**Hand-over note after the visit to the rental firm**

The customer rents out automation by the week to packing and assembly shops. It wants a six-axis collaborative robot arm with a force sensor and a two-finger gripper. Typical work is soft rolls of packing foam, about 60 mm across and 200 mm long. Units are moved often, knocked about and set up by people who are not robot specialists.

- Volume: 2,000 a year.
- Payload 10 kg on the tool face, hand included; reach 1300 mm. The tool face must also bear 150 N downward at that reach.
- Speed: base and shoulder at least 100°/s, other joints at least 150°/s.
- Repeatability within ±0.2 mm.
- Every joint but the elbow turns at least 300° each way.
- Arm and hand under 35 kg, so that two people can lift them.
- Fits the customer's stands: 220 mm square top plate, four M8 bolts and two 8 mm dowels on a 170 mm circle. Nothing at the foot, cable fitting included, may overhang the plate.
- Tool face to ISO 9409-1-50-4-M6.
- Runs from the existing control box: 48 V, fused at 16 A, 25 A for seconds, and a two-wire serial bus. About 350 W in a typical program.
- IP54; safety to ISO 10218-1.
- If power fails, arm and work stay up.
- A fitter exchanges a faulty joint at the renter's site within an hour, with hand tools.
- Our cost, without control box: at most €10,000.

We have our own machining, electronics and assembly halls. Regular suppliers do castings, forgings, mouldings, presswork, extrusions, welding, springs, rubber, gears, motors and cable work.

# The design

**Loads at full stretch**

Reach runs from the shoulder's axis to the last joint's axis: 612 + 572.3 + 115.7 = 1300 mm. The payload alone asks 10 × 9.81 × 1.30 = 128 Nm of the shoulder. With the links' own weight I estimate 257 Nm there and 116 Nm at the elbow. The 150 N case adds 52 N, giving about 324 and 152 Nm. These totals rest on estimated masses.

**1. Six closed joints in three sizes**

Belts from motors in the foot would save weight at the wrist, but a fault would mean opening the whole arm. I put motor, gear, brake and electronics into each joint, so a fitter exchanges a unit.

One size throughout would need only one set of dies. Large gears and motors weigh 4.73 kg a joint, the small ones 0.88 kg. Three large wrists would add 11.6 kg and break the 35 kg limit. So there are two large joints, one medium and three small, all with one internal layout.

**2. Strain wave gears and frameless motors**

A planetary gear with 3 arcminutes of play moves the tool 1.1 mm at 1300 mm. A strain wave gear avoids that play, and its crossed roller bearing also carries the link. The ratio is 101.

| Joint | Motor torque × 101 × 0.75 | Controller's peak | Speed from motor rating |
|---|---|---|---|
| Base, shoulder | 3.65 Nm gives 276 Nm | 330 Nm | 2050 rpm gives 122°/s |
| Elbow | 1.8 Nm gives 136 Nm | 170 Nm | 3050 rpm gives 181°/s |
| Wrists | 0.45 Nm gives 34 Nm, rated 31 | 56 Nm | limited to 180°/s |

An 18-bit absolute encoder reads each output. One step is 0.03 mm at full reach. Force is judged from motor current and the sensor at the hand; six joint torque sensors would work against the cost aim.

**3. Tubes, and an elbow that steps aside**

The upper tube is 108 × 3 mm and the forearm 86 × 2.5 mm, both 6061-T6. The forearm's section in the upper arm would bend 2.4 times as far. In the hardest brake catch, 615 Nm puts about 26 MPa into the upper tube's thinned end, before the stress rise at its screw holes.

An elbow in one plane would fold tube onto tube. An empty medium-size housing, the counterpart, sets the forearm 129.8 mm aside, leaving 33 mm between the bare tubes.

**4. Couplings that open from outside**

A clamp band would stand out and snag. Ordinary long screws cannot enter the narrow gap between two joints. So hexagon screws are started in the port first, the next flange's keyholes pass over their heads, and a 9° twist (11° at the wrist) brings them into slots. An open-ended torque wrench tightens them.

In the large joint the heads stand 5 mm high in a 6 mm slit. An 8 mm PTFE slide ring then covers the slit, and a rubber ring holds it there. Ten M6, ten M4 or eight M3 screws should hold about 800, 350 and 118 Nm by friction. The forearm's M4 screws lie on a smaller circle and hold about 300 Nm. The shoulder's flange has ordinary screws, because its heads lie open beside the tube.

**5. A brake that catches, then slips**

A friction brake strong enough to hold the load needs a large coil. I use a sprung pin that rises between the four arms of a star on the motor shaft; a small solenoid pushes it clear. The star is clamped between friction linings, so a hard stop slips instead of breaking the gear. At the lowest friction the shoulder slips at 2 × 0.3 × 300 N × 0.020 m × 101 = 364 Nm, above the 324 Nm load. At the highest it slips at about 615 Nm, below its coupling's hold.

The price is a small drop: the star may turn up to 90° before it is caught, which is 20 mm at the tool from the shoulder and 11 mm from the elbow. With a cap off, a button on the solenoid frees the brake by hand.

**6. Wires on the axis**

Slip rings for 16 A cost more and wear. A hollow axle carries the power and bus pairs through each joint, gripped by a grommet at each end, so they only twist. At the end of travel they twist 1990°/m in the large joints, against an estimated 2110 that they bear; in the wrists 3180 against 3270. That margin is thin. Each joint and tube has its own plugged wire set.

Each drive board carries two processors. The second checks the first and can cut the supply of gate drivers and brake.

**7. Foot, tool face and hand**

The foot is 190 mm across. Its cable gland sits in a notch and ends 100 mm from the axis, inside the plate's 110 mm.

The sensor and electric gripper are bought. A pneumatic gripper would need an air line along the arm; the electric one's worm locks itself when power fails. A socket in the tool flange feeds it 24 V at up to 0.6 A. The sensor has its own cable outside the arm, held by a strap and two ties.

**Making**

- Housings, counterpart, motor plates: A380, die cast. 2,000 arms need 4,000 large and 6,000 small housings, which pays for dies. Castings get 1° of draft on most walls, 0.6° on the port's ribs, and 0.5 mm of stock on machined seats.
- Caps: ABS, injection moulded, 2 mm wall. A cracked cap is a cheap exchange behind three or four screws.
- Foot, tube ends, shoulder flange, tool flange: 6061-T6, turned, then milled or drilled, and anodised. Their round forms need no die.
- Output flanges: 7075-T6, turned, keyholes milled.
- Tubes and hollow axles: drawn 6061-T6, seats turned. Encoder hubs: 6061-T6, turned.
- Motor shafts and brake pins: 42CrMo4, turned and ground. Brake hubs: 11SMnPb30, turned. Brake springs: spring steel, coiled.
- Stars and thrust plates: C45, blanked. Guard plates: 5052-H32, blanked.
- Slide rings: PTFE, turned. Rubber rings: NBR, compression moulded. Cap gaskets: foam, die cut.
- Boards: FR4, reflowed.
- Bought: gears, motors, bearings, encoders, solenoids, clutch springs and linings, hand, screws.

**Assembly and service**

1. Try each slip clutch on a torque bench before it goes in.
2. Build each joint on the bench: seal and stator, shaft, motor plate, clutch, gear, output flange, brake pin, board, encoder, guard plate. Thread its wires at mid-travel.
3. Bond and screw the tubes to their ends.
4. Join the base cable's plugs in the open foot, then lower the base joint onto it.
5. Work outward: shoulder, upper tube, elbow, counterpart, forearm, wrists, tool flange. Feed plugs through each port and plug them in from the open rear; the tool board is plugged in before its flange goes on.
6. Fit caps, then sensor and gripper. Calibrate.

Before a coupling is opened or a brake freed by hand, switch off and prop the arm beyond that joint, or it falls. For an exchange, take off the caps, unplug, push back the rings, take out the small radial screw that locks the coupling, loosen the coupling screws and twist. At the shoulder's flange the screws come right out instead. At the foot and the tool flange, unplug after the twist, once the two sides are apart.

**Check against the brief**

The model still lacks two changes called for below: the sensor's lead to the tool board with the larger supply it needs, and the stronger coupling locks.

- 10 kg at 1300 mm: at the tool face the elbow meets it on estimated masses, 116 of 136 Nm. The shoulder's 257 of 275 leaves under 7%, so it isn't shown until the arm is weighed; if the load then passes 275, the shoulder needs a stronger motor. The hand leaves 8.8 kg for work. With all of that held out in the fingers, wrist 1 needs about 31 Nm, its whole rating, and shoulder and elbow come close to theirs; that case is to be tested.
- 150 N: within the controller's limits on estimated masses, but not yet to be relied on. The elbow needs about 152 Nm, which a limit of 150 would just miss, so it is allowed 170. Its motor's 4 Nm peak gives 4 × 101 × 0.75 = 303, but the gear's limit for repeated peaks must be checked before release. The shoulder has 324 of 330, too close to trust until the arm's parts are weighed. Both loads also exceed the motors' ratings, 275 and 136 Nm, so how long they can be held before the windings overheat must be worked out. Until all three are done, lifts at full stretch must be slowed.
- Speed: met, 120 and 180°/s against 100 and 150. The controller keeps the total under 25 A, so not all joints run flat out together.
- Repeatability: to be tested.
- Turning 300°: the arm alone turns 360°, but its wires' life at that twist is to be tested; missed with the sensor's cable on, which is too short for whole turns. Until the sensor is wired as under Control box, the controller's limits are then set 5° beyond the angles of the taught program, once a slow run has shown that the cable stays slack. On a stand, the shoulder's sweep also ends where the arm meets the stand. The elbow stops at 165°, where the wrist meets the shoulder.
- Mass: met on estimated masses, 30.1 of 35 kg with hand.
- Stand and tool face: met, with four 8.5 mm holes and two 8 mm dowel holes on a 170 mm circle, and four M6 on 50 mm.
- Foam rolls: at 60 mm they fit between fingers that open 85 mm; the grip on soft foam is to be tested.
- Frequent moves, knocks and set-up by non-specialists: not shown, to be tried on a first unit.
- Control box: met for arm and gripper; missed for the force sensor, which needs 24 V and a bus line of its own from the box. Before release its lead must go to the tool board instead; that board then needs more than its 0.6 A at 24 V, and the bus load has to be worked out. 350 W: to be tested.
- IP54, ISO 10218-1, one-hour exchange: to be tested.
- Power failure: brakes hold on the estimate, after a drop of 20 mm from the shoulder and 11 mm from the elbow. Whether the customer can allow that is still to be asked; if not, the star needs more arms, the pin a quicker spring and the solenoid more force to match; grip on heavy work to be tested. The pin's blow of about 1 kN puts an estimated 130 MPa into its cast boss, also to be tested. With the upper arm upright, a catch at the base can twist the elbow's M4 coupling by up to 615 Nm against its 350, so it may slip, and with the forearm upright too, so may the weaker couplings beyond it: weak spots to be tested. A coupling that slips back by its twist angle drops the arm beyond it, so before release these need a stronger lock than the small radial screw, to be worked out for the torque that reaches each.
- Cost: not costed; a full costing against the €10,000 is due before release. The shared joint layout, castings, moulded caps, current-based force sensing and bought hand serve it.

design.py (build123d, millimetres) builds the pieces and their assembly, and ends with product, the parts list, where each made piece names the folder of its shop programs. Its other words: bodies: what moves as one, the first standing still; joins: how the copies of a body hold; joints: a tree, each at 0 in the pose drawn; stops: copies that meet at the end of a range; loops: pins that close a linkage; couples: gears, screws, belts and cables; followers: pushed along until they touch; springs: their two ends; cables: drawn only; order: each copy with the way it comes from, and how far; show: about six seconds of the product at work; stands: false if it is held, hung or bolted down; mounted: what a wall, door or bench holds; yearly: how many are made in a year; spec: the ratings, loads, sizes and flows of such a product; drives: what moves each axis; tools: tool points with their payload; harnesses: wires and cables with their ends, holds and runs, cut to length. Part 1 of 3:

FILE: design.py
"""Six-axis collaborative arm, 10 kg payload and 1300 mm reach, with a force sensor and a two-finger gripper."""
import math
from collections import defaultdict
from functools import cache

from build123d import *


# Distances between the axes
shoulder_height, shoulder_offset, upper_arm, elbow_offset, forearm = 127.3, 178, 612, 129.8, 572.3
wrist_offset, tool_offset = 115.7, 92.2

pose = {"base": 0, "shoulder": -79, "elbow": 117, "wrist 1": 179, "wrist 2": 67, "wrist 3": 130}

# Metric screws: pitch, clearance hole, socket head diameter, key
metric = {2: (0.4, 2.2, 3.8, 1.5), 2.5: (0.45, 2.7, 4.5, 2), 3: (0.5, 3.4, 5.5, 2.5), 4: (0.7, 4.5, 7, 3), 5: (0.8, 5.5, 8.5, 4), 6: (1, 6.6, 10, 5)}
# Ball bearings: bore, outside, width, outside of the inner ring
bearings = {6801: (12, 21, 5, 14.9), 6803: (17, 26, 5, 19.9), 6805: (25, 37, 7, 28.8)}

draft, rib_draft, stock, drill_point = 1, 0.6, 0.5, 140  # die castings: degrees of draft, machining stock; carbide drills
press, bearing_fit = 0.045, 0.006  # interference on the diameter: press fit, k5 journal
bond, bearing_bond, bearing_slide, pilot_play = 0.06, 0.025, 0.012, 0.12  # play on the diameter: bonded seat, bonded bearing, floating bearing in H7, pilot
lead_in, edge_break = 0.5, 0.3
gear_ratio, gear_screws, output_screws = 101, 12, 16
grease_back, grease_spot, grease_thread, grease_outlet = 3, 6.5, 7.5, 6  # M3 grease screw: behind the port's face, spot face, thread, hole into the gear
grease_washer = (3.2, 5.7, 0.5)
ring_t, ring_stretch, ring_squeeze, flange_gap = 1.5, 0.2, 0.11, 1.5  # slide ring and flat rubber rings, which are drawn at their free size
pilot_lip, bearing_relief, bearing_float, seal_w = 2, 0.7, 0.5, 4
plate_t, plate_pilot, plate_shoulder, ear_d, post_w, post_thread = 4, 1.5, 1.5, 8, 6.5, 7  # motor plate and the top of its posts
board_standoff, cap_standoff, board_t, guard_t, tab_pitch, tab_room = 18, 10, 1.6, 1, 5.5, 7
notch_w, notch_depth = 12, 7.5  # the board's two notches: for the motor's leads, and for the plugs that come in through the side port
grommet_seat, grommet_d, grommet_lip, grommet_wall, grommet_grip, grommet_nose = 8, 11, 1.5, 1.2, 3, 8  # sleeve grommets that hold the wires at both ends of the axle
bush_len, bush_wall = 5, 1
pad_t, pad_gap = 2, 0.5  # thermal pad under the power transistors
brake_stroke, brake_head, brake_shank, brake_stem, brake_hollow, brake_spring_len, brake_sway = 2, (11, 2), 6, 3, 4.2, 9, 1.3  # brake pin
brake_bush_d, buffer_d, buffer_len = 8, 12, 10
guide_h, guide_r, guide_out, guide_root, guide_floor, guide_vent = 7, 8.5, 1, 2, 0.8, 2  # their boss on the motor plate, thickest on the side away from the star
star_t, star_arms, star_arm_w, star_round, lining_t, thrust_t, clutch_play, disc_bite = 1.5, 4, (10, 3.5), 1, 1, 1.5, 0.25, 0.2  # brake star and its slip clutch
hub_flange, hub_seat, magnet_t, motor_poles = 1.8, 8, 2.5, 14
solenoid_size, solenoid_wall, solenoid_floor, solenoid_screw, pole_h, pole_cone, pole_gap, cup_wall, cup_play = (12, 15, 15), 1.2, 2.5, 5.5, 5, 1.8, 0.3, 0.6, 0.3
plunger_d, plunger_rod, plunger_button = 6, 2, 2.5
head_size, head_overlap, head_screw, head_up, head_post, head_pilot = (16, 24, 12), 3.5, 8, 5, 6.1, (5.5, 2)  # read head of the output encoder and its two posts
disc_up, disc_t, disc_gap, encoder_hub_up, hub_lip, axle_up, axle_flat, flat_len = 9.2, 1, 0.6, 1.5, 1.5, 9.5, 0.4, 7  # above the board; the set screw's flat
hub_play = 0.012  # of the encoder hub on the axle
cap_wall, cap_draft, cap_bead, cap_bead_h, cap_notch, gasket_t, gasket_gap, gasket_in, gasket_w = 2, 1.5, 1.3, 3.8, 7, 3, 2.2, 0.7, 3
cap_pilot, cap_pilot_in, cap_play, cap_seam = 2.2, 0.3, 0.1, 0.2  # the cap's skirt stands over a pilot on the housing's rim
port_land, port_skim = 2.5, 0.3  # machined band at the end of each cast port


class LargePort:
    """Keyhole coupling: a flange lies in a recess, and hexagon screws stand through its slots.
    Tightened to 8, 3 and 1.3 Nm, the M6, M4 and M3 couplings hold 800, 350 and 118 Nm by friction, so a joint's brake slips before its coupling does."""
    r, recess, flange_r, bolt_r, boss = 74.5, 6, 72, 64, 8.5
    count, screw, length, spanner, head, washer, keyhole, twist = 10, 6, 16, 10, 4, 1, 12.5, 9
    groove, band = 7, 8.5


class MediumPort:
    r, recess, flange_r, bolt_r, boss = 57.5, 5.5, 55.5, 49.5, 7.5
    count, screw, length, spanner, head, washer, keyhole, twist = 10, 4, 14, 7, 2.8, 0.8, 9, 9
    groove, band = 5, 6.5


class ForearmPort(MediumPort):
    r, flange_r, bolt_r = 51, 49, 43


class SmallPort:
    r, recess, flange_r, bolt_r, boss = 44.5, 5.5, 42.5, 36.5, 6
    count, screw, length, spanner, head, washer, keyhole, twist = 8, 3, 12, 5.5, 2, 0.5, 7, 11
    groove, band = 4, 5.5


class Joint:
    """One size of joint. Its origin is where its axis crosses its side port's; the cap is toward +z, the port toward +x.
    disc_spring: outside, bore, thickness, free height, newtons as fitted. circlip: shaft, thickness, groove, width. panels: width, rise, top."""

    def __init_subclass__(s):
        s.face_z = -s.nose - s.gap
        s.spigot = s.gap - s.spanner_slit
        s.front_z = s.face_z - s.port.recess
        s.spline_z = s.front_z + s.flange_hub
        s.ring_z = s.spline_z + s.spline_len
        s.brim_z = s.ring_z + s.ring_len
        s.seat_z = s.brim_z + s.brim_t
        s.floor_z = s.seat_z + s.bulkhead
        s.stack_z = s.floor_z + 1.5 + s.end_turns
        s.plate_z = s.stack_z + s.stack + s.end_turns + 2.2
        s.plate_top = s.plate_z + plate_t
        s.hub_z = s.plate_top - plate_shoulder
        s.spring_z, s.pin_z = s.plate_z + guide_floor, s.plate_top + guide_h + brake_head[1]
        s.star_z = s.pin_z + brake_stroke - star_t
        s.thrust_z = s.star_z - lining_t - thrust_t
        s.clip_z = s.thrust_z - s.disc_room
        s.magnet_z = s.star_z + star_t + lining_t + hub_flange
        s.star_seat, s.hub_flats = s.circlip[0] + 4, s.circlip[0] + 1
        s.board_z = s.plate_top + board_standoff
        s.board_top = s.board_z + board_t
        s.guard_z = s.board_top + s.guard_standoff
        s.cap_seat = s.guard_z + guard_t + cap_standoff
        s.journal, s.bearing_d, s.bearing_w = bearings[s.bearing][:3]
        s.axle_d, s.axle_bearing_d, s.axle_bearing_w = bearings[s.axle_bearing][:3]
        s.bearing_seat, s.axle_bearing_seat = s.bearing_d + bearing_bond, s.axle_bearing_d + bearing_bond
        s.shaft_z = s.spline_z - s.bearing_w
        s.axle_bearing_z = s.magnet_z + magnet_t - s.axle_bearing_w
        s.sleeve_r, s.board_r, s.pin_r = s.stator_r + 3, s.r - 4.5, s.star_tip + brake_stem / 2 + 1
        s.head_r = s.disc_r - head_overlap
        s.head_post_x = s.head_r + head_size[0] - 4
        s.brake_socket_r, s.head_socket_r = s.pin_r + 10.5, s.head_r + head_size[0] + 5.5
        s.axle_net = "FUSED" if s.onward_fuse else "+48V"


class Large(Joint):
    """Base and shoulder."""
    name, family, port = "Large", "Arm", LargePort
    r, port_x, nose, gap, spanner_slit, slide_w, blend, rim, slant = 75, 89, 75, 14, 6, 8, 12, 78, 15
    top, corner, dome, panels = 92, 12, 3, ()
    wall, bulkhead, rib, post_r, posts, screw_start = 3, 4, 3, 64, (45, 135, 225, 315), 0
    gear, gear_r, gear_bolt_r, race_r, spline_r, spline_bolt_r, flex_r, roller = 32, 71, 66, 58, 55, 50, 41.5, 4
    flange_hub, output_sink, spline_len, ring_len, brim_t, screw, gear_screw_len, output_screw_len = 17, 7.3, 12, 27, 3.5, 5, 40, 30
    stator_r, rotor_r, rotor_bore, stack, end_turns = 55, 32.5, 50, 32, 9
    bearing, axle_bearing, axle_bore, shaft_bore, wave_bore, seal = 6805, 6803, 13, 20, 28, (30, 40)
    hub_d, star_root, star_tip, magnet_r, disc_r = 30, 23, 29, 23, 24
    guard_standoff, grommet_bore, axle_nose = 25, 4, 12
    disc_spring, disc_springs, shim_t, disc_room, circlip = (46.5, 30.5, 0.6, 1.5, 150), 2, 0, 1.45, (30, 1.5, 28.6, 3.5)
    brake_at, head_at, leads_at, sink_at, sink_r, sink = 250, 180, 66, 108, 55, (18, 20)  # degrees from the port
    port_power, axle_power, port_bus, axle_bus, phase_socket = (53, 23, 100), (38, 12, 95), (54, -19, -25), (38, -14, 70), (57, -18)
    rated, peak, speed, motor_amps, onward_amps, onward_fuse = 275, 330, 120, 15, 16, None


class Medium(Joint):
    """Elbow."""
    name, family, port = "Medium", "Arm", MediumPort
    r, port_x, nose, gap, spanner_slit, slide_w, blend, rim, slant = 58, 70.5, 58, 11.5, 4.8, 6.7, 11, 60, 15
    top, corner, dome, panels = 71, 9, 2.5, ()
    wall, bulkhead, rib, post_r, posts, screw_start = 2.5, 3.5, 2.5, 48.5, Large.posts, 0
    gear, gear_r, gear_bolt_r, race_r, spline_r, spline_bolt_r, flex_r, roller = 25, 55, 51, 45, 42.5, 38.5, 32, 3
    flange_hub, output_sink, spline_len, ring_len, brim_t, screw, gear_screw_len, output_screw_len = 15, 6.3, 9, 21, 2.5, 4, 30, 25
    stator_r, rotor_r, rotor_bore, stack, end_turns = 42.5, 26.5, 38, 20, 6
    bearing, axle_bearing, axle_bore, shaft_bore, wave_bore, seal = 6805, 6803, 13, 20, 28, Large.seal
    hub_d, star_root, star_tip, magnet_r, disc_r = Large.hub_d, Large.star_root, Large.star_tip, Large.magnet_r, Large.disc_r
    guard_standoff, grommet_bore, axle_nose = 16, 3, 12
    disc_spring, disc_springs, shim_t, disc_room, circlip = Large.disc_spring, 1, 0.5, Large.disc_room, Large.circlip
    brake_at, head_at, leads_at, sink_at, sink_r, sink, fuse_way = 250, 180, 61, 108, 41, (18, 20), 285  # degrees from the port
    port_power, axle_power, port_bus, axle_bus, phase_socket = (41, 20, 25), (33, 7, 100), (44, -17, -20), (32, -15, 65), (41.5, -17)
    rated, peak, speed, motor_amps, onward_amps, onward_fuse = 136, 170, 180, 11, 8.5, 10


class Small(Joint):
    """The three wrist joints."""
    name, family, port = "Small", "Wrist", SmallPort
    r, port_x, nose, gap, spanner_slit, slide_w, blend, rim, slant = 45, 55, 50.7, 10, 4, 6, 9, 47, 17
    top, corner, dome, panels = 59, 8, 2, ((44, 0.3, 59), (21, 0.6, 40))
    wall, bulkhead, rib, post_r, posts, screw_start = 2.5, 3.5, 2.5, 36.5, (60, 180, 300), 15
    gear, gear_r, gear_bolt_r, race_r, spline_r, spline_bolt_r, flex_r, roller = 17, 40, 37, 32, 30, 27, 22, 2.5
    flange_hub, output_sink, spline_len, ring_len, brim_t, screw, gear_screw_len, output_screw_len = 10, 3.3, 7, 17, 2.5, 3, 25, 20
    stator_r, rotor_r, rotor_bore, stack, end_turns = 30, 16, 24, 14, 4.5
    bearing, axle_bearing, axle_bore, shaft_bore, wave_bore, seal = 6803, 6801, 8, 14, 18.5, (20, 28)
    hub_d, star_root, star_tip, magnet_r, disc_r = 24, 17, 23, 18, 18
    guard_standoff, grommet_bore, axle_nose = 16, 2, 4
    disc_spring, disc_springs, shim_t, disc_room, circlip = (34.6, 20.4, 0.4, 1.1, 62), 1, 0, 0.6, (20, 1.2, 19, 2.6)
    brake_at, head_at, leads_at, sink_at, sink_r, sink, fuse_way = 200, 268, 90, 151, 31, (13, 16), 60  # degrees from the port
    port_power, axle_power, port_bus, axle_bus, phase_socket = (26, 16, 123), (-20.5, -24.5, 139), (29.5, -13.5, -25), (21, -19.5, 47), (29, -14)
    rated, peak, speed, motor_amps, onward_amps, onward_fuse = 31, 56, 180, 3.5, 5, 5


# Elbow counterpart: an empty medium housing with a coupling at both ends
counter_nose, counter_port_x, counter_web, counter_standoff = elbow_offset + Medium.face_z, 70, 4, 40
counter_seat = MediumPort.recess - counter_nose
counter_post_z = Medium.cap_seat - counter_standoff

# Foot: four M8 bolts and two dowels on a 170 circle
foot_r, foot_edge, foot_flank, foot_bolt_r, foot_bolt, foot_spot, foot_lug, foot_dowel, foot_dowel_depth = 95, 9, 32, 85, 8.5, 18, 11, 8, 8
foot_h = shoulder_height + Large.face_z
foot_room, foot_floor, gland_z, gland_x, gland_notch, gland_thread, cable_way, earth_at = 57, 7, 16, 75, 48, 11, 14.5, (30, 32)

# Tubes and their ends
upper_r, upper_wall, fore_r, fore_wall = 54, 3, 43, 2.5
tube_lap, tube_skim, tube_screw_back = 22, 0.25, 11  # bonded lap
shoulder_flange_t, elbow_end_len, fore_collar_len, wrist_end_len = 6, 45, 50, 12
upper_tube_x = Large.port_x + shoulder_flange_t
upper_tube_len = upper_arm - Medium.port_x - elbow_end_len - upper_tube_x
fore_tube_x = counter_port_x + fore_collar_len
fore_tube_len = forearm - Small.port_x - wrist_end_len - fore_tube_x

# Tool flange: ISO 9409-1-50-4-M6
tool_len, tool_spigot_r, tool_spigot_h, tool_recess_r, tool_recess, tool_bolt_r, tool_thread, tool_dowel = tool_offset + Small.face_z, 31.5, 6.5, 15.75, 6.5, 25, 9, 6
tool_room_r, tool_floor, tool_board_r, tool_screw_r, socket_z, socket_flat, socket_flat_w = 32, 14, 29, 24, -18, 42.5, 13
tool_bevel, tool_seam, seam_w, seam_depth, plug_hole, plug_head = 4, 24.5, 0.5, 0.3, 6, (10, 2)
tool_pins = [("AI2", "white"), ("AI3", "brown"), ("DI1", "green"), ("DI0", "yellow"), ("+24V", "grey"), ("DO1", "pink"), ("DO0", "blue"), ("GND", "red")]
tool_spacer, tool_plug_x, tool_lead_x, tool_board_thread, tool_dowel_depth, socket_thread = 0.5, -20, 14, 5.5, 6.5, 7

# Force sensor, gripper and what it holds
sensor_r, sensor_h, sensor_lug, hand_r, hand_lug, hand_bolts, hand_turn = 44.5, 37.5, 5, 37.5, 18, (56, 30), 45
sensor_seam, sensor_screw_r, sensor_screws, sensor_notch, sensor_notch_z, sensor_step, sensor_boot, sensor_cable_at = 6, 41.3, 6, 7, 11, 1.5, 10, 235
knuckle_pivot, link_pivot, knuckle_bend, link_reach, pad_x, pad_size, pad_up = (30.6, 66), (12.7, 72.5), (31.5, -4), (37.6, 43), -25.7, (1.7, 22, 32), 29
pin_d, pin_proud, knuckle_w, bar_w, link_w, finger_w, hand_play = 5, 0.5, 14, 27, 30, 14, 0.1
knuckle_t, link_t, fork_r, link_round = 12, 10, 13, 1
bar_give, stop_r, stop_d, stop_lug = 14, 8, 2.5, 8  # degrees by which an outer bar yields on its knuckle; its stop pin and the lug with the slot
knee_wire, knee_coil_r, knee_coil_w, knee_leg, knee_bite = 1, 3.3, 5, 20, 0.2  # torsion spring of that joint
worm_r, worm_z, worm_len, worm_ratio, sector_r, sector_w = 10, 30, 37, 40, 20.2, 5
work_rows = [(-144, 55, 55, -1), (-105, 56, 55, 0), (-58, 57, 52, 2), (-12, 62, 58, 0), (22, 60, 56, 0), (57, 48, 47, 1)]  # place along the roll, width, height, rise of its middle
work_grip, work_z, work_tilt, work_core, work_core_at = 61, 164, 11, 26, (4, 2)  # opening of the fingers; its axis over the palm's foot; its hollow
strap_w, strap_t, strap_head, strap_tail, outer_cable_d = 9, 1.5, (7, 10, 12), 3, 8
tie_w, tie_t, tie_head, tie_tail, tie_stub = 4.8, 1.3, (5.5, 7, 8), 30, 1
fore_strap, fore_ties, fore_cable_at, fore_cable_sag = 123, (454, 466), 267, 26


def polar(r, angle):
    return r * math.cos(math.radians(angle)), r * math.sin(math.radians(angle))


def circle_of(r, count, start=0):
    return [polar(r, start + 360 * k / count) for k in range(count)]


def lean(height, angle=draft):
    return height * math.tan(math.radians(angle))


def port_screws(p):
    """The coupling's screws lie half a pitch to each side of the grease hole."""
    return circle_of(p.bolt_r, p.count, 180 / p.count)


def port_thread(p):
    return round(p.length - p.washer - p.recess + 1.6 * metric[p.screw][0], 1)


def broken(corners):
    """Corners (r, z) or (r, z, chamfer) as plain points."""
    points = []
    for before, corner, after in zip(corners[-1:] + corners[:-1], corners, corners[1:] + corners[:1]):
        if len(corner) == 2:
            points.append(corner)
        else:
            for other in (before, after):
                share = corner[2] / math.dist(corner[:2], other[:2])
                points.append((corner[0] + (other[0] - corner[0]) * share, corner[1] + (other[1] - corner[1]) * share))
    return points


def half_section(corners, rounds=None):
    """The sketch of a turned shape; rounds gives radii for corners by their number."""
    with BuildSketch() as sketch:
        with BuildLine():
            Polyline(broken(corners), close=True)
        make_face()
        for k, radius in (rounds or {}).items():
            fillet(sketch.vertices().sort_by_distance(corners[k][:2])[0], radius)
    return Plane.XZ * sketch.sketch


def ring_section(inner, outer, low, high):
    return [(inner, low), (outer, low), (outer, high), (inner, high)]


def drill_depth(d, thread):
    return round(thread + 1.7 * metric[d][0], 2)


@cache
def drilled(d, depth, point=drill_point):
    """A blind hole from z = 0 downward, with the drill's point."""
    with BuildPart() as hole:
        revolve(half_section([(0, 0), (d / 2, 0), (d / 2, -depth), (0, -depth - lean(d / 2, 90 - point / 2))]), Axis.Z)
    return hole.part


@cache
def tapped(d, thread):
    """A blind thread from z = 0 downward, with its tapping hole."""
    with BuildPart() as hole:
        add(drilled(d - metric[d][0], drill_depth(d, thread)))
        Cylinder(d / 2, thread, align=hanging)
    return hole.part


standing, hanging = (Align.CENTER, Align.CENTER, Align.MIN), (Align.CENTER, Align.CENTER, Align.MAX)


def port_plane(x):
    """Square to the side port, looking out of it, with its x toward the cap."""
    return Plane((x, 0, 0), x_dir=(0, 0, 1), z_dir=(1, 0, 0))


def rim_plane(s, up=0):
    """The slanted seam between housing and cap."""
    along, rise = polar(1, s.slant)
    return Plane((0, 0, s.rim - lean(s.r, s.slant) + up), x_dir=(along, 0, rise), z_dir=(-rise, 0, along))


def rim_oval(s, r, up=0):
    with BuildSketch(rim_plane(s, up)) as oval:
        Ellipse(r / math.cos(math.radians(s.slant)), r)
    return oval.sketch


def over_rim(s, width, height):
    """All that lies beyond the rear opening and its pilot for the cap."""
    with BuildPart() as beyond:
        Box(width, width, height, align=standing)
        split(bisect_by=rim_plane(s, -cap_pilot))
        with BuildPart(mode=Mode.SUBTRACT):
            Cylinder(s.r - cap_pilot_in, height, rotation=(0, 0, 180), align=standing)
            split(bisect_by=rim_plane(s), keep=Keep.BOTTOM)
    return beyond.part


# ---------------------------------------------------------------- housings

def tee(s, port_r, port_x, nose, rooms=()):
    """The body of a housing: barrel and port, blended, with the slanted rear opening."""
    with BuildPart() as skin:
        Cylinder(s.r, 4 * s.r, rotation=(0, 0, 180))
        with BuildSketch(port_plane(0)):
            Circle(port_r)
        extrude(amount=2 * s.r)
        for room in rooms:
            add(room, mode=Mode.SUBTRACT)
        fillet(skin.edges().filter_by(GeomType.BSPLINE).sort_by(SortBy.LENGTH)[-1], s.blend)
        add(over_rim(s, 5 * s.r, 3 * s.r), mode=Mode.SUBTRACT)
        split(bisect_by=port_plane(port_x), keep=Keep.BOTTOM)
        split(bisect_by=Plane.XY.offset(-nose))
    return skin.part


def barrel_r(s, z):
    return s.r - s.wall - lean(s.rim - cap_pilot - z)


def barrel(s, floor):
    """The drafted inside of the barrel, from its floor out through the rear opening."""
    with BuildPart() as room:
        revolve(half_section([(0, floor), (barrel_r(s, floor), floor), (barrel_r(s, s.top), s.top), (0, s.top)]), Axis.Z)
    return room.part


def wall_bosses(plane, r, angles, width, reach):
    """Round-nosed bosses that run out into the wall."""
    with BuildSketch(plane) as bosses:
        with Locations(*[Rot(0, 0, a) * Pos(r + reach / 2, 0) for a in angles]):
            SlotCenterToCenter(reach, width)
    return bosses.sketch


def spaced(count, start=0):
    return [start + 360 * k / count for k in range(count)]


def gear_boss_top(s):
    return s.ring_z + s.gear_screw_len + 2


@cache
def motor_room(s):
    """The room behind the bulkhead as cast, round the motor sleeve, its ribs, the posts and the gear's bosses"""
    top, boss_r, boss_top = s.plate_z + stock, s.seal[1] / 2 + 2.5, s.seat_z + seal_w + 2
    under = Plane.XY.offset(s.floor_z - 1)
    with BuildPart() as room:
        add(barrel(s, s.floor_z))
        revolve(half_section([(s.stator_r - 1.7, s.floor_z - 1), (s.sleeve_r + lean(top - s.floor_z), s.floor_z - 1), (s.sleeve_r, top), (s.stator_r - 0.3, top),
                              (s.stator_r - 0.3 - lean(top - s.stack_z), s.stack_z + stock), (s.stator_r - 1.3, s.stack_z + stock)]), Axis.Z, mode=Mode.SUBTRACT)
        revolve(half_section([(0, s.floor_z - 1), (boss_r + 0.4, s.floor_z - 1), (boss_r, boss_top), (0, boss_top)], {2: 1}), Axis.Z, mode=Mode.SUBTRACT)
        extrude(wall_bosses(under, s.gear_bolt_r, spaced(gear_screws, s.screw_start), 1.8 * s.screw + 2.6 * (s is Small), 6), gear_boss_top(s) - s.floor_z + 1, taper=2 * draft, mode=Mode.SUBTRACT)
        ribs = [a for a in spaced(gear_screws, s.screw_start - 15) if 20 < a % 360 < 340]
        extrude(wall_bosses(under, s.sleeve_r - 0.5, ribs, s.rib, s.r - s.sleeve_r), s.plate_z - s.floor_z - 2, taper=draft, mode=Mode.SUBTRACT)
        extrude(wall_bosses(under, s.post_r - (s is not Large), s.posts, post_w + 2 * lean(top - s.floor_z), 9), top - s.floor_z + 1, taper=draft, mode=Mode.SUBTRACT)
    return room.part


@cache
def port_room(s, p, port_x, floor):
    """The room in the side port as cast, between the ribs that take the coupling screws"""
    seat, bore = port_x - p.recess + stock, p.r - s.wall - 0.5
    with BuildPart() as room:
        with Locations(port_plane(0)):
            Cone(bore - lean(seat), bore, seat, align=standing)
        extrude(wall_bosses(port_plane(-1), p.bolt_r, spaced(p.count, 180 / p.count), p.boss + 2 * lean(seat, rib_draft), 8), seat + 2, taper=rib_draft, mode=Mode.SUBTRACT)
        with Locations(port_plane(seat)):
            Cone(p.flange_r - stock - 0.2, p.flange_r - 0.3, p.recess + 1, align=standing)
        add(barrel(s, floor), mode=Mode.SUBTRACT)
        revolve(half_section([(0, floor), (barrel_r(s, floor), floor), (s.r, floor - 2), (s.r, -2 * s.r), (0, -2 * s.r)]), Axis.Z, mode=Mode.SUBTRACT)
    return room.part


@cache
def port_cuts(p):
    """What is machined in a port whose face is z = 0: the recess, the threads, and the grease screw's hole and spot face."""
    with BuildPart() as cuts:
        revolve(half_section([(0, -p.recess), (p.flange_r, -p.recess), (p.flange_r, -lead_in), (p.flange_r + lead_in, 0), (0, 0)]), Axis.Z)
        with Locations(*[(x, y, -p.recess) for x, y in port_screws(p)]):
            add(tapped(p.screw, port_thread(p)))
        with Locations(grease_seat(p)):
            Cylinder(metric[3][1] / 2, 4, align=hanging)
            Cylinder(grease_spot / 2, 5, align=standing)
    return cuts.part


def port_band(p):
    with BuildPart() as band:
        revolve(half_section(ring_section(p.r - port_skim, p.r + 5, -port_land, 0)), Axis.Z)
    return band.part


def grease_seat(p):
    return Pos(p.r - 0.4, 0, -grease_back) * Rot(0, 90, 0)


def make_housing(s):
    end, spigot_r, seal_r = -s.nose - s.spigot, s.r - ring_t, s.seal[1] / 2
    with BuildPart() as housing:
        add(tee(s, s.port.r, s.port_x, -end, [motor_room(s), port_room(s, s.port, s.port_x, s.floor_z)]))
        # Gear seat and lip seal seat
        revolve(half_section([(0, end), (s.gear_r + edge_break, end), (s.gear_r, end + edge_break), (s.gear_r, s.seat_z), (seal_r, s.seat_z, lead_in), (seal_r, s.seat_z + seal_w),
                              (seal_r - 2, s.seat_z + seal_w), (seal_r - 2, s.stack_z), (0, s.stack_z)]), Axis.Z, mode=Mode.SUBTRACT)
        # Spigot for the slide ring and the flat ring
        revolve(half_section([(spigot_r - edge_break, end), (s.r + 15, end), (s.r + 15, -s.nose), (spigot_r, -s.nose), (spigot_r, end + edge_break)]), Axis.Z, mode=Mode.SUBTRACT)
        # Stator seat, and the face and threads for the motor plate
        revolve(half_section([(0, s.stack_z), (s.stator_r, s.stack_z), (s.stator_r, s.plate_z, lead_in), (plate_face_r(s), s.plate_z), (plate_face_r(s), s.plate_z + 1), (0, s.plate_z + 1)]),
                Axis.Z, mode=Mode.SUBTRACT)
        with Locations(*[(*polar(s.post_r, a), s.plate_z) for a in s.posts]):
            add(tapped(3, post_thread), mode=Mode.SUBTRACT)
        with Locations(*[(x, y, s.seat_z) for x, y in circle_of(s.gear_bolt_r, gear_screws, s.screw_start)]):
            Cylinder(s.screw / 2, gear_boss_top(s) - s.seat_z + 1, align=standing, mode=Mode.SUBTRACT)
        with Locations(port_plane(s.port_x)):
            add(port_cuts(s.port), mode=Mode.SUBTRACT)
            add(port_band(s.port), mode=Mode.SUBTRACT)
    return housing.part


def plate_face_r(s):
    return s.post_r + ear_d / 2 + 0.5


@cache
def counterpart_room():
    """The inside of the elbow counterpart as cast"""
    s, p, floor = Medium, MediumPort, counter_seat + counter_web
    under = Plane.XY.offset(floor - 1)
    with BuildPart() as room:
        add(barrel(s, floor))
        screws = spaced(p.count, 180 / p.count)
        extrude(wall_bosses(under, p.bolt_r, screws, p.boss, 6), 10, taper=2 * draft, mode=Mode.SUBTRACT)
        webs = [(post + screw) / 2 for post in s.posts for screw in screws if abs(post - screw) < 10]
        extrude(wall_bosses(under, p.bolt_r, webs, p.boss - 3, 7), 5.5, taper=2 * draft, mode=Mode.SUBTRACT)
        extrude(wall_bosses(under, s.post_r, s.posts, 6.8, 9), counter_post_z + stock - floor + 1, taper=rib_draft, mode=Mode.SUBTRACT)
        with Locations((0, 0, counter_seat - stock)):
            Cone(p.bolt_r - 7.3, p.bolt_r - 7, counter_web + 1, align=standing)
    return room.part


counter_face = Plane((0, 0, -counter_nose), x_dir=(-1, 0, 0), z_dir=(0, 0, -1))


def make_counterpart():
    s = Medium
    with BuildPart() as counterpart:
        add(tee(s, ForearmPort.r, counter_port_x, counter_nose, [counterpart_room(), port_room(s, ForearmPort, counter_port_x, counter_seat + counter_web)]))
        with Locations((0, 0, counter_post_z)):
            Cylinder(plate_face_r(s), 1, align=standing, mode=Mode.SUBTRACT)
        with Locations(*[(*polar(s.post_r, a), counter_post_z) for a in s.posts]):
            add(tapped(3, post_thread), mode=Mode.SUBTRACT)
        for face, p in ((counter_face, MediumPort), (port_plane(counter_port_x), ForearmPort)):
            with Locations(face):
                add(port_cuts(p), mode=Mode.SUBTRACT)
                add(port_band(p), mode=Mode.SUBTRACT)
    return counterpart.part


# ---------------------------------------------------------------- caps and seals

def dome(s, inset=0, drop=0):
    """The cap's turned form, with its side drawn in by inset and its crown lowered by drop."""
    low, top = s.rim - lean(2 * s.r, s.slant) - 2, s.top - drop
    edge = (s.r - inset - lean(top - s.dome - low, cap_draft), top - s.dome)
    with BuildPart() as form:
        with BuildSketch(Plane.XZ) as sketch:
            with BuildLine():
                Polyline((0, top), (0, low), (s.r - inset, low), edge)
                TangentArc((0, top), edge, tangent=(1, 0))
            make_face()
            fillet(sketch.vertices().sort_by_distance(edge)[0], s.corner - inset)
        revolve(axis=Axis.Z)
    return form.part


@cache
def cap_outside(s):
    with BuildPart() as cap:
        for wide, rise, top in s.panels:  # raised panels on the deep side of the wrist caps
            with BuildPart():
                with BuildSketch():
                    with Locations((-s.r, 0)):
                        Rectangle(s.r, wide)
                extrude(amount=top, taper=cap_draft)
                add(dome(s, -rise, 4), mode=Mode.INTERSECT)
        add(dome(s))
        loft([rim_oval(s, s.r + cap_bead, -cap_pilot), rim_oval(s, s.r + cap_bead - 0.2, cap_bead_h)], ruled=True)
        split(bisect_by=rim_plane(s, cap_seam - cap_pilot))
        with BuildPart(mode=Mode.SUBTRACT):
            extrude(wall_bosses(Plane.XY.offset(s.top).reverse(), s.post_r, s.posts, cap_notch + 0.6, 12), s.top - s.cap_seat - cap_wall, taper=3)
    return cap.part


@cache
def cap_inside(s):
    skirt = s.r - cap_pilot_in + cap_play + lean(cap_pilot)
    with BuildPart() as room:
        add(dome(s, cap_wall, cap_wall))
        extrude(wall_bosses(Plane.XY.offset(s.top).reverse(), s.post_r, s.posts, cap_notch + 2 * cap_wall, 12), s.top - s.cap_seat, taper=3, mode=Mode.SUBTRACT)
        loft([rim_oval(s, skirt, -cap_pilot), rim_oval(s, skirt - lean(cap_pilot + gasket_gap), gasket_gap)], ruled=True)
        with Locations(*[(*polar(s.post_r, a), s.cap_seat - 1) for a in s.posts]):
            Cylinder(metric[3][1] / 2, cap_wall + 1, align=standing)
    return room.part


def make_cap(s):
    with BuildPart() as cap:
        add(cap_outside(s))
        add(cap_inside(s), mode=Mode.SUBTRACT)
    return cap.part


def make_gasket(s):
    stretch, outer = 1 / math.cos(math.radians(s.slant)), s.r - gasket_in
    with BuildPart() as gasket:
        with BuildSketch():
            Ellipse(outer * stretch, outer)
            Ellipse((outer - gasket_w) * stretch, outer - gasket_w, mode=Mode.SUBTRACT)
        extrude(amount=gasket_t)
    return gasket.part


def slide_ring_section(s):
    """It covers the slit through which the spanner reaches the coupling screws; pushed back on the spigot, it leaves all of the slit open."""
    inner = s.r - ring_t - press
    return [(inner, 0), (s.r - 0.1, 0), (s.r - 0.1, s.slide_w), (inner, s.slide_w, edge_break)]


def make_slide_ring(s):
    with BuildPart() as ring:
        revolve(half_section(slide_ring_section(s)), Axis.Z)
    return ring.part


def make_flat_ring(r, gap):
    with BuildPart() as ring:
        revolve(half_section(ring_section(r - ring_t - ring_stretch, r + 0.1, 0, round(max(gap / (1 - ring_squeeze), gap + 0.4), 1))), Axis.Z)
    return ring.part


def flat_ring_w(s):
    """The rubber ring fills this, and presses the slide ring on the face of the port."""
    return s.gap - s.slide_w


# ---------------------------------------------------------------- output side

def keyholes(p):
    """Slots in which the coupling screws end, each with a hole that their heads pass."""
    with BuildSketch() as slots:
        for angle in spaced(p.count, 180 / p.count):
            SlotArc(CenterArc((0, 0), p.bolt_r, angle, p.twist, mode=Mode.PRIVATE), metric[p.screw][1])
            with Locations(polar(p.bolt_r, angle + p.twist)):
                Circle(p.keyhole / 2)
    return slots.sketch


def axle_seat(s):
    return s.flange_hub - s.bearing_w - bearing_relief


def output_flange_section(s):
    """The motor shaft's front bearing floats in a plain bore, clear of its floor"""
    p, hub, seat_r, lip = s.port, s.flange_hub, (s.bearing_d + bearing_slide) / 2, s.spline_r + pilot_lip
    return [(s.axle_d / 2, 0, edge_break), (p.flange_r - pilot_play / 2, 0, lead_in), (p.flange_r - pilot_play / 2, p.recess, edge_break), (lip, p.recess), (lip, hub + pilot_lip, edge_break),
            (s.spline_r, hub + pilot_lip, lead_in), (s.spline_r, hub), (seat_r, hub, lead_in), (seat_r, axle_seat(s)), (s.axle_d / 2, axle_seat(s), edge_break)]


def grease_way(s):
    return s.port.flange_r - s.flex_r - 1.5


def make_output_flange(s):
    p = s.port
    with BuildPart() as flange:
        revolve(half_section(output_flange_section(s)), Axis.Z)
        extrude(keyholes(p), p.recess, mode=Mode.SUBTRACT)
        with Locations(*circle_of(s.spline_bolt_r, output_screws, 180 / output_screws)):
            Cylinder(metric[s.screw][1] / 2, s.flange_hub, align=standing, mode=Mode.SUBTRACT)
            Cylinder(metric[s.screw][2] / 2 + 0.25, s.output_sink, align=standing, mode=Mode.SUBTRACT)
        # Grease passage from the rim into the gear
        with Locations(Pos(p.flange_r, 0, p.recess - grease_back) * Rot(0, 90, 0)):
            add(drilled(2.5, grease_way(s)), mode=Mode.SUBTRACT)
            Cylinder(1.5, grease_thread, align=hanging, mode=Mode.SUBTRACT)
        with Locations((s.flex_r, 0, s.flange_hub)):
            add(drilled(grease_outlet, s.flange_hub - p.recess + grease_back - 1.2, 118), mode=Mode.SUBTRACT)
    return flange.part


def axle_step(s):
    return s.axle_bearing_z - bearing_float - s.front_z


def axle_section(s):
    seat, journal, bore, body = (s.axle_d - bearing_bond) / 2, (s.axle_d + bearing_fit) / 2, s.axle_bore / 2, s.axle_d / 2 + 0.5
    length, step = s.board_top + axle_up - s.front_z, axle_step(s)
    return [(bore, 0, edge_break), (seat, 0, edge_break), (seat, axle_seat(s)), (body, axle_seat(s)), (body, step), (journal, step), (journal, length, edge_break), (bore, length, edge_break)]


def make_axle(s):
    with BuildPart() as axle:
        revolve(half_section(axle_section(s)), Axis.Z)
        with Locations((s.axle_d / 2 - axle_flat, 0, s.board_top + axle_up - s.front_z)):
            Box(1, s.axle_d, flat_len, align=(Align.MIN, Align.CENTER, Align.MAX), mode=Mode.SUBTRACT)
    return axle.part


def make_wire_bush(s):
    """It lines the axle's rear mouth, in which the wires turn."""
    seat, bore = s.axle_bore / 2, s.axle_bore / 2 - bush_wall
    with BuildPart() as bush:
        revolve(half_section([(bore, -bush_wall), (s.axle_d / 2, -bush_wall), (s.axle_d / 2, 0), (seat - bond, 0), (seat - bond, bush_len, edge_break), (bore, bush_len, edge_break)], {0: 1.5}), Axis.Z)
    return bush.part


def encoder_hub_section(s):
    """Its lip rests on the end of the axle, and its set screw clocks it on the axle's flat."""
    bore, seat, lip = (s.axle_d + bearing_fit + hub_play) / 2, disc_up - encoder_hub_up, axle_up - encoder_hub_up
    return [(bore, 0, edge_break), (s.axle_d / 2 + 5, 0, edge_break), (s.axle_d / 2 + 5, seat), (s.axle_d / 2 + 2, seat), (s.axle_d / 2 + 2, lip + hub_lip, edge_break),
            (s.axle_bore / 2, lip + hub_lip, lead_in), (s.axle_bore / 2, lip), (bore, lip)]


set_screw_z = 3.8


def make_encoder_hub(s):
    with BuildPart() as hub:
        revolve(half_section(encoder_hub_section(s)), Axis.Z)
        with Locations(Pos(0, 0, set_screw_z) * Rot(0, 90, 0)):
            Cylinder(1.5, s.axle_d, align=standing, mode=Mode.SUBTRACT)
    return hub.part


def make_encoder_disc(s):
    """Its track is centred on the hub's bore to 0.01 under a microscope before the adhesive is cured; the joint's calibration maps what is left."""
    with BuildPart() as disc:
        revolve(half_section(ring_section(s.axle_d / 2 + 2 + bond / 2, s.disc_r, 0, disc_t)), Axis.Z)
    return disc.part


# ---------------------------------------------------------------- strain wave gear with its crossed roller bearing (bought)

def make_outer_ring(s):
    mid, inner = s.ring_len / 2, s.race_r + 0.05
    with BuildPart() as ring:
        revolve(half_section([(inner, 0), (s.gear_r - 0.035, 0, edge_break), (s.gear_r - 0.035, s.ring_len), (inner, s.ring_len), (inner, mid + s.roller), (inner + s.roller, mid), (inner, mid - s.roller)]), Axis.Z)
        with Locations(*circle_of(s.gear_bolt_r, gear_screws, s.screw_start)):
            Hole(metric[s.screw][1] / 2)
    return ring.part


def make_inner_ring(s):
    """The rollers are drawn as one ridge"""
    mid = s.ring_len / 2
    with BuildPart() as ring:
        revolve(half_section([(s.flex_r + 1.5, 0), (s.race_r, 0), (s.race_r, mid - s.roller), (s.race_r + s.roller, mid), (s.race_r, mid + s.roller), (s.race_r, s.ring_len - 0.5), (s.flex_r + 1.5, s.ring_len - 0.5)]), Axis.Z)
        with Locations(*circle_of(s.spline_bolt_r, output_screws, 180 / output_screws)):
            Cylinder(s.screw / 2, 2.6 * s.screw, align=standing, mode=Mode.SUBTRACT)
    return ring.part


def make_circular_spline(s):
    with BuildPart() as spline:
        revolve(half_section([(s.flex_r + 0.1, 0), (s.spline_r - 0.015, 0, lead_in), (s.spline_r - 0.015, s.spline_len), (s.flex_r + 0.1, s.spline_len)]), Axis.Z)
        with Locations(*circle_of(s.spline_bolt_r, output_screws, 180 / output_screws)):
            Hole(metric[s.screw][1] / 2)
    return spline.part


def make_flexspline(s):
    """A hat: toothed band, thin wall, diaphragm and brim. Its 200 teeth, and the circular spline's 202, are drawn smooth"""
    mouth, band, bore = s.spline_z + 0.7 - s.brim_z, -s.ring_len + 1, s.flex_r - 1
    with BuildPart() as hat:
        revolve(half_section([(bore, mouth), (s.flex_r, mouth), (s.flex_r, band), (bore + 0.5, band + 1), (bore + 0.5, 1), (s.race_r + 1, 1), (s.race_r + 1, 0), (s.gear_r - 0.035, 0),
                              (s.gear_r - 0.035, s.brim_t, lead_in), (s.race_r + 1, s.brim_t), (s.race_r + 1, 1.5), (bore, 1.5)]), Axis.Z)
        with Locations(*circle_of(s.gear_bolt_r, gear_screws, s.screw_start)):
            Hole(metric[s.screw][1] / 2)
    return hat.part


def make_wave_generator(s):
    """The oval cam in its thin ball bearing is drawn round"""
    bore, outer, length = s.wave_bore / 2, s.flex_r - 1.05, s.spline_len
    with BuildPart() as cam:
        revolve(half_section([(bore, 0), (outer, 0, edge_break), (outer, length - 1, edge_break), (outer - 6, length - 1), (outer - 6, length / 2), (bore + 3, length / 2), (bore + 3, length + 3), (bore, length + 3, lead_in)]), Axis.Z)
    return cam.part


# ---------------------------------------------------------------- motor

def make_stator(s):
    bore, outer, turns = s.rotor_r + 0.5, s.stator_r - bond / 2, s.end_turns
    with BuildPart() as stator:
        revolve(half_section([(bore, 0), (outer, 0, edge_break), (outer, s.stack), (bore, s.stack)]), Axis.Z)
        revolve(half_section(ring_section(bore + 1, s.stator_r - 2.2, -turns, s.stack + turns), {0: 2, 1: 2, 2: 0.8, 3: 2}), Axis.Z)
    return stator.part


def make_rotor(s):
    with BuildPart() as rotor:
        revolve(half_section([(s.rotor_bore / 2, 0), (s.rotor_r, 0), (s.rotor_r, s.stack), (s.rotor_bore / 2, s.stack, lead_in)]), Axis.Z)
    return rotor.part


def motor_shaft_section(s):
    """From the front: bearing, wave generator, seal land, rotor with its collar, bearing and brake hub. Only the rear bearing locates the shaft."""
    z = lambda level: level - s.shaft_z
    journal, wave, land, rotor, bore = (s.journal + bearing_fit) / 2, (s.wave_bore + press) / 2, s.seal[0] / 2, (s.rotor_bore - bond) / 2, s.shaft_bore / 2
    front, wave_end, collar, rear, length = s.bearing_w + bearing_float, z(s.spline_z) + s.spline_len + 4, z(s.stack_z) + s.stack, z(s.hub_z) - s.bearing_w, z(s.hub_z) + hub_seat - 0.5
    return [(bore, 0, edge_break), (journal, 0, lead_in), (journal, front), (wave, front, 0.2), (wave, wave_end), (land, wave_end, edge_break), (land, z(s.stack_z)),
            (rotor, z(s.stack_z), lead_in), (rotor, collar), (s.rotor_bore / 2 + 1.2, collar), (s.rotor_bore / 2 + 1.2, collar + 1.5), (s.journal / 2 + 1.3, collar + 1.5),
            (s.journal / 2 + 1.3, rear), (journal, rear), (journal, length, lead_in), (bore, length, edge_break)]


def make_motor_shaft(s):
    with BuildPart() as shaft:
        revolve(half_section(motor_shaft_section(s)), Axis.Z)
    return shaft.part


def make_lip_seal(s):
    inner, outer = s.seal[0] / 2, s.seal[1] / 2
    with BuildPart() as seal:
        revolve(half_section([(inner, 0.5), (inner + 1, 0.5), (inner + 1.6, 3), (outer - 1, 3), (outer - 1, 0), (outer, 0), (outer, seal_w, edge_break), (inner + 0.8, seal_w), (inner, 1.5)]), Axis.Z)
    return seal.part


def sink_top():
    return plate_t + board_standoff - pad_gap - pad_t


def sink_outline(s, z, grow):
    with BuildSketch(Plane.XY.offset(z)) as outline:
        with Locations(Rot(0, 0, s.sink_at) * Pos(s.sink_r, 0)):
            RectangleRounded(s.sink[0] + 2 * grow, s.sink[1] + 2 * grow, 4 + grow)
    return outline.sketch


def sink_hollow(s):
    with BuildPart() as hollow:
        extrude(sink_outline(s, -2, -2.2), sink_top() - 1, taper=2.5 * draft)
    return hollow.part


def bearing_boss_z(s):
    return plate_t - plate_shoulder - s.bearing_w


def head_posts(s):
    return [turned_by(s.head_at, s.head_post_x, y) for y in (head_screw, -head_screw)]


head_post_top = plate_t + board_standoff + board_t + head_up


def motor_plate_casting(s):
    """End shield of the motor, with the brake pin's guide, two posts for the read head and a hollow block that cools the board's power stage"""
    boss_z, boss_r, seat_r, shoulder = bearing_boss_z(s), s.bearing_d / 2 + 2.8, s.bearing_d / 2, plate_t - plate_shoulder
    guide_at, guide_foot, post_h = polar(s.pin_r + guide_out, s.brake_at), guide_r + lean(guide_h, 2 * draft), head_post_top + stock - plate_t
    with BuildPart() as plate:
        with BuildSketch(Plane.XY.offset(-stock)):
            Circle(s.sleeve_r)
            with Locations(*[Rot(0, 0, a) * Pos(s.post_r - 6, 0) for a in s.posts]):
                SlotCenterToCenter(12, ear_d)
            with Locations(guide_at):
                Circle(guide_foot + guide_root + 0.5)
            with Locations(Rot(0, 0, s.leads_at) * Pos(s.stator_r + 2.5, 0)):
                RectangleRounded(18, 13, 2, mode=Mode.SUBTRACT)
        extrude(amount=plate_t + stock, taper=2 * draft)
        revolve(half_section([(s.stator_r - 2.6, 0), (s.stator_r - 2.3, -plate_pilot), (s.stator_r + 0.4, -plate_pilot), (s.stator_r + 0.6, 0)]), Axis.Z)
        with Locations(Rot(0, 0, s.leads_at) * Pos(s.stator_r, 0, 0)):
            Box(9, 13, 2 * plate_pilot, align=hanging, mode=Mode.SUBTRACT)
        revolve(half_section([(0, 0), (0, boss_z), (boss_r, boss_z), (boss_r + 0.3, 0)], {2: 0.8}), Axis.Z)
        with Locations((*guide_at, plate_t)):
            Cone(guide_foot, guide_r, guide_h, align=standing)
        fillet(plate.edges(Select.LAST).group_by(Axis.Z)[0], guide_root)
        with Locations(*[(x, y, plate_t) for x, y in head_posts(s)]):
            Cone(head_post / 2 + lean(post_h), head_post / 2, post_h, align=standing)
        fillet(plate.edges(Select.LAST).group_by(Axis.Z)[0], guide_root / 2)
        with Locations((*polar(s.pin_r, s.brake_at), guide_floor + stock)):
            Cone(buffer_d / 2 - 0.75, buffer_d / 2 - 0.3, plate_t + guide_h - guide_floor - stock, align=standing, mode=Mode.SUBTRACT)
        extrude(sink_outline(s, -stock, 0.5), sink_top() + stock, taper=1.5 * draft)
        add(sink_hollow(s), mode=Mode.SUBTRACT)
        revolve(half_section([(0, boss_z), (seat_r - 0.3, boss_z), (seat_r - 0.7, shoulder - stock), (seat_r - 1.3, shoulder - stock), (seat_r - 1.5, plate_t), (0, plate_t)]), Axis.Z, mode=Mode.SUBTRACT)
    return plate.part


def make_motor_plate(s):
    """The pilots on the read head's posts are milled from the bearing's bore."""
    boss_z, seat_r, pilot_r = bearing_boss_z(s), s.bearing_seat / 2, s.stator_r - 0.015
    with BuildPart() as plate:
        add(motor_plate_casting(s))
        revolve(half_section([(pilot_r, 0), (pilot_r, edge_break - plate_pilot), (pilot_r - edge_break, -plate_pilot), (s.r, -plate_pilot), (s.r, 0)]), Axis.Z, mode=Mode.SUBTRACT)
        revolve(half_section([(0, boss_z), (seat_r + lead_in, boss_z), (seat_r, boss_z + lead_in), (seat_r, boss_z + s.bearing_w), (seat_r - 1.2, boss_z + s.bearing_w),
                              (seat_r - 1.2, plate_t), (0, plate_t)]), Axis.Z, mode=Mode.SUBTRACT)
        with Locations(*[polar(s.post_r, a) for a in s.posts]):
            Hole(metric[3][1] / 2)
        with Locations((*polar(s.pin_r, s.brake_at), plate_t + guide_h)):
            CounterBoreHole(guide_vent / 2, buffer_d / 2, plate_t + guide_h - guide_floor)
            Cone(buffer_d / 2, buffer_d / 2 + edge_break, edge_break, align=hanging, mode=Mode.SUBTRACT)
        with Locations(*[(x, y, head_post_top - head_pilot[1]) for x, y in head_posts(s)]):
            Cylinder(head_post, 2 * head_pilot[1], align=standing, mode=Mode.SUBTRACT)
            Cylinder(head_pilot[0] / 2, head_pilot[1], align=standing)
        with Locations(*[(x, y, head_post_top) for x, y in head_posts(s)]):
            add(tapped(2.5, post_thread), mode=Mode.SUBTRACT)
    return plate.part


def make_thermal_pad(s):
    with BuildPart() as pad:
        extrude(sink_outline(s, 0, -0.2), pad_t)
    return pad.part


# ---------------------------------------------------------------- brake
# Without power a spring lifts the pin between the arms of a star. Disc springs clamp the star between two linings on the motor shaft's hub, so that it slips in a hard stop.
# The springs work on the flat of their curve, so tolerances and wear hardly change their force. Each clutch is tried on a torque bench before it goes in.
#                   clamp   slips at the star   at the joint, friction 0.3 to 0.5   arm and 10 kg at full reach   the gear's momentary limit
# base, shoulder    300 N   4.9 Nm              365 to 615 Nm                       257 Nm                        840 Nm
# elbow             150 N   2.4 Nm              185 to 305 Nm                       116 Nm                        370 Nm
# wrists             62 N   0.73 Nm              55 to 92 Nm                         20 Nm                        140 Nm

def hub_flats_top(s):
    return s.star_z - lining_t / 2 - s.hub_z

def brake_hub_section(s):
    """From the bearing: neck, seat of the disc springs with the circlip's groove, seat of the star, flange, seat of the magnet ring."""
    shaft, clip_t, groove = s.circlip[:3]
    clip, step, flange, top = (z - s.hub_z for z in (s.clip_z, s.thrust_z + 0.2, s.magnet_z, s.magnet_z + magnet_t))
    seat_r, neck = s.axle_bearing_seat / 2, s.journal / 2 + 1
    bore, web = (s.journal + bearing_fit - press) / 2, min(seat_r - 1.5, s.journal / 2 - 0.6)
    return [(bore, 0, edge_break), (neck, 0), (neck, 2), (shaft / 2, 2, edge_break), (shaft / 2, clip - clip_t - 0.1), (groove / 2, clip - clip_t - 0.1), (groove / 2, clip), (shaft / 2, clip),
            (shaft / 2, step), (s.star_seat / 2, step, edge_break), (s.star_seat / 2, flange - hub_flange), (s.star_root, flange - hub_flange), (s.star_root, flange), (s.hub_d / 2, flange),
            (s.hub_d / 2, top, edge_break), (seat_r, top, edge_break), (seat_r, top - s.axle_bearing_w), (web, top - s.axle_bearing_w), (web, hub_seat), (bore, hub_seat)]


def make_brake_hub(s):
    with BuildPart() as hub:
        revolve(half_section(brake_hub_section(s)), Axis.Z)
        with PolarLocations(s.hub_flats / 2, 2):
            Box(3, s.star_seat, hub_flats_top(s), align=(Align.MIN, Align.CENTER, Align.MIN), mode=Mode.SUBTRACT)
    return hub.part


def make_brake_star(s):
    """Thin, because the pin alone must stop it: 0.25 J at 3030 rpm. The flanks of its arms slant so that they meet the pin flat on."""
    (root_w, tip_w), foot = star_arm_w, s.star_root - 1
    with BuildPart() as star:
        with BuildSketch() as outline:
            Circle(s.star_root)
            with PolarLocations(0, star_arms):
                Polygon((foot, -root_w / 2), (s.star_tip, -tip_w / 2), (s.star_tip, tip_w / 2), (foot, root_w / 2), align=None)
            fillet(outline.vertices(), star_round)
            Circle((s.star_seat + clutch_play) / 2, mode=Mode.SUBTRACT)
        extrude(amount=star_t)
    return star.part


def make_lining(s):
    with BuildPart() as lining:
        revolve(half_section(ring_section((s.star_seat + clutch_play) / 2, s.star_root, 0, lining_t)), Axis.Z)
    return lining.part


def make_thrust_plate(s):
    """The hub's two flats turn it."""
    with BuildPart() as plate:
        with BuildSketch():
            Circle(s.star_root + 0.5)
        extrude(amount=thrust_t)
        with BuildSketch():
            Circle((s.star_seat + clutch_play) / 2)
            Rectangle(s.hub_flats + clutch_play, 2 * s.star_root, mode=Mode.INTERSECT)
        extrude(amount=thrust_t, mode=Mode.SUBTRACT)
    return plate.part


def make_disc_spring(s):
    """As fitted, with its rim drawn a little into the thrust plate."""
    outer, bore, t = s.disc_spring[:3]
    rise = s.disc_room - s.disc_springs * t + disc_bite
    with BuildPart() as spring:
        revolve(half_section([(bore / 2, 0), (outer / 2, rise), (outer / 2, rise + t), (bore / 2, t)]), Axis.Z)
    return spring.part


def make_shim(s):
    """DIN 988. In the elbow it takes the place of the second disc spring."""
    with BuildPart() as shim:
        revolve(half_section(ring_section(s.circlip[0] / 2 + 0.05, s.circlip[0] / 2 + 6, 0, s.shim_t)), Axis.Z)
    return shim.part


def make_circlip(s):
    """DIN 471, from z = 0 downward."""
    t, groove, width = s.circlip[1:]
    eyes = [polar(groove / 2 + 2.2, side * math.degrees(7 / groove)) for side in (1, -1)]
    with BuildPart() as clip:
        with BuildSketch():
            with Locations((-width / 5, 0)):
                Circle(groove / 2 + 0.8 * width)
            with Locations(*eyes):
                Circle(2.1)
                Circle(1, mode=Mode.SUBTRACT)
            Circle(groove / 2, mode=Mode.SUBTRACT)
            Rectangle(groove, 3, align=(Align.MIN, Align.CENTER), mode=Mode.SUBTRACT)
        extrude(amount=-t)
    return clip.part


stem_top = board_standoff + board_t - guide_h - brake_head[1] - brake_stroke  # meets the solenoid when the brake is on


def brake_pin_section():
    """A shank with the spring inside, the head that the star meets, and a stem. Set, it keeps 8 of its 10 in the bush."""
    under, head, shank, stem, hollow = -brake_head[1], brake_head[0] / 2, brake_shank / 2 - 0.02, brake_stem / 2, brake_hollow / 2
    low = under + guide_floor - guide_h - plate_t
    return [(hollow, low), (shank, low, edge_break), (shank, under), (head, under, 0.15), (head, 0, 0.15), (stem, 0, edge_break), (stem, stem_top), (0, stem_top),
            (0, low + brake_spring_len), (hollow, low + brake_spring_len)]


def make_brake_bush():
    """ISO 3547, steel with a PTFE lining."""
    with BuildPart() as bush:
        revolve(half_section(ring_section(brake_shank / 2, brake_bush_d / 2, 0, buffer_len)), Axis.Z)
    return bush.part


def make_brake_buffer():
    """It lets the pin's head give 0.5 when it catches the star at full speed: the blow is about 1 kN, and 130 MPa in the cast boss."""
    with BuildPart() as buffer:
        revolve(half_section(ring_section((brake_bush_d + bond) / 2, (buffer_d - bond) / 2, 0, buffer_len)), Axis.Z)
    return buffer.part


def make_brake_pin():
    with BuildPart() as pin:
        revolve(half_section(brake_pin_section()), Axis.Z)
    return pin.part


spring_outer, spring_wire, spring_coils, spring_free = 3.9, 0.35, 9, 15  # 2.3 N released, 1.5 N set: at 3030 rpm the pin rises its whole stroke between two arms


def make_brake_spring():
    """The coil is drawn as the tube that it fills"""
    with BuildPart() as spring:
        revolve(half_section(ring_section(spring_outer / 2 - spring_wire, spring_outer / 2, 0, brake_spring_len)), Axis.Z)
    return spring.part


# The solenoid pulls in on 48 V for 40 ms: 1100 ampere-turns, and 3.6 N or more across the open gap (2.4 N at 80 C). It then holds on 12 V, with 4.5 N or more (3 N at 80 C).
cup_h = brake_stroke + cup_play + cup_wall


def make_solenoid():
    """Open frame, coil and coned pole; the plunger's rod leaves through the pole, and a brass cup staked to the frame's back is its rear stop."""
    (deep, wide, high), bore, rod, button = solenoid_size, plunger_d / 2 + 0.05, plunger_rod / 2 + 0.1, plunger_button / 2 + 0.1
    with BuildPart() as solenoid:
        Box(deep, wide, high, align=standing)
        with Locations((0, 0, solenoid_floor)):
            Box(deep, wide - 2 * solenoid_wall, high - solenoid_floor - solenoid_wall, align=standing, mode=Mode.SUBTRACT)
        Cylinder(deep / 2 - 0.1, high, align=standing)
        Cylinder(bore + cup_wall, high + cup_h, align=standing)
        revolve(half_section([(0, 0), (rod, 0), (rod, pole_h), (plunger_d / 2 - pole_cone, pole_h), (bore, pole_h + pole_cone + 0.05), (bore, high + cup_h - cup_wall),
                              (button, high + cup_h - cup_wall), (button, high + cup_h), (0, high + cup_h)]), Axis.Z, mode=Mode.SUBTRACT)
        with Locations((0, solenoid_screw), (0, -solenoid_screw)):
            Cylinder(1, solenoid_floor + 0.1, align=standing, mode=Mode.SUBTRACT)
    return solenoid.part


def make_plunger():
    """Its rod only butts on the brake pin's stem, so solenoid and guide need not be in line. A finger on its button frees the brake by hand."""
    nose, back, body = brake_stroke + pole_h + pole_gap, brake_stroke + solenoid_size[2], plunger_d / 2
    with BuildPart() as plunger:
        revolve(half_section([(0, 0), (plunger_rod / 2, 0, 0.2), (plunger_rod / 2, nose), (body, nose, pole_cone), (body, back), (plunger_button / 2, back),
                              (plunger_button / 2, back + cup_h + lead_in, edge_break), (0, back + cup_h + lead_in)]), Axis.Z)
    return plunger.part


def make_magnet_ring(s):
    """A fine track inside for the motor encoder, and one outside with the motor's own poles for three Hall switches."""
    with BuildPart() as ring:
        revolve(half_section(ring_section((s.hub_d + bond) / 2, s.magnet_r, 0, magnet_t)), Axis.Z)
    return ring.part


# ---------------------------------------------------------------- board, read head and guard

def turned_by(angle, x, y):
    return tuple(Vector(x, y).rotate(Axis.Z, angle))[:2]


def board_holes(s):
    """Places, diameters, and the diameters that stay bare round them: standoffs, solenoid screws, brake pin, and the read head's posts, which touch nothing of the board."""
    return ([(polar(s.post_r, a), 3.2, 7.7) for a in s.posts] + [(turned_by(s.brake_at, s.pin_r, y), metric[2][1], 5.7) for y in (solenoid_screw, -solenoid_screw)]
            + [(polar(s.pin_r, s.brake_at), brake_stem + 2 * brake_sway, brake_stem + 2 * brake_sway + 1.5)] + [(place, head_post + 1.2, head_post + 2.4) for place in head_posts(s)])


def make_drive_board(s):
    with BuildPart() as board:
        with BuildSketch():
            Circle(s.board_r)
            Circle(s.axle_d / 2 + 1.5, mode=Mode.SUBTRACT)
            with Locations(*[Rot(0, 0, a) * Pos(s.board_r, 0) for a in (0, s.leads_at)]):
                RectangleRounded(2 * notch_depth, notch_w, 2, mode=Mode.SUBTRACT)
            for place, d, _ in board_holes(s):
                with Locations(place):
                    Circle(d / 2, mode=Mode.SUBTRACT)
        extrude(amount=board_t)
    return board.part


def sleeve_nose(s, length):
    """The outside and bore of a grommet's nose, whose end grips the wires."""
    bore = s.grommet_bore / 2
    return [(bore + grommet_wall + 0.7, grommet_lip), (bore + grommet_wall, length, edge_break), (bore, length, edge_break), (bore, length - grommet_grip), (bore + 0.8, 0)]


def make_guard_grommet(s):
    """z = 0 is the top of the guard plate."""
    seat, lip, low = grommet_seat / 2, grommet_d / 2, -guard_t - grommet_lip
    with BuildPart() as grommet:
        revolve(half_section([(seat - grommet_wall, low), (lip, low, lead_in), (lip, -guard_t), (seat, -guard_t), (seat, 0), (lip, 0), (lip, grommet_lip, lead_in), *sleeve_nose(s, grommet_nose)]), Axis.Z)
    return grommet.part


def make_axle_grommet(s):
    """Bonded into the axle's front mouth at z = 0, so that no twist gets past it to the next joint's plugs"""
    seat, lip = s.axle_bore / 2 - bond, s.axle_d / 2
    with BuildPart() as grommet:
        revolve(half_section([(seat - grommet_wall, -bush_len), (seat, -bush_len, lead_in), (seat, 0), (lip, 0), (lip, grommet_lip, lead_in), *sleeve_nose(s, s.axle_nose)]), Axis.Z)
    return grommet.part


def make_read_head(s):
    """A fork that the encoder disc runs through; its origin is between the tops of its posts.
    It slides in toward the axis until the ends of the two slots in its underside meet the posts' pilots, which set it on the track to 0.05."""
    front, slot = s.head_r - s.head_post_x, head_pilot[0] + 0.02
    with BuildPart() as head:
        with BuildSketch(Plane.XY.offset(-head_pilot[1])) as plan:
            with Locations((front + head_size[0] / 2, 0)):
                Rectangle(*head_size[:2])
            chamfer(plan.vertices().group_by(Axis.X)[0], 6)
            fillet(plan.vertices().group_by(Axis.X)[-1], 3)
        extrude(amount=head_size[2])
        with Locations((front, 0, disc_up + disc_t / 2 - head_up)):
            Box(2 * head_overlap + 2, head_size[1], disc_t + 2 * disc_gap, mode=Mode.SUBTRACT)
        with BuildSketch():
            with Locations((front / 2, head_screw), (front / 2, -head_screw)):
                SlotCenterToCenter(-front, slot)
        extrude(amount=-head_pilot[1], mode=Mode.SUBTRACT)
        with Locations((0, head_screw), (0, -head_screw)):
            Hole(metric[2.5][1] / 2)
    return head.part


guard_keyhole, guard_keyhole_x, tongue_w, tongue_len, tongue_cut, tongue_back = 12, 8, 3, 7, 1.5, 8.5
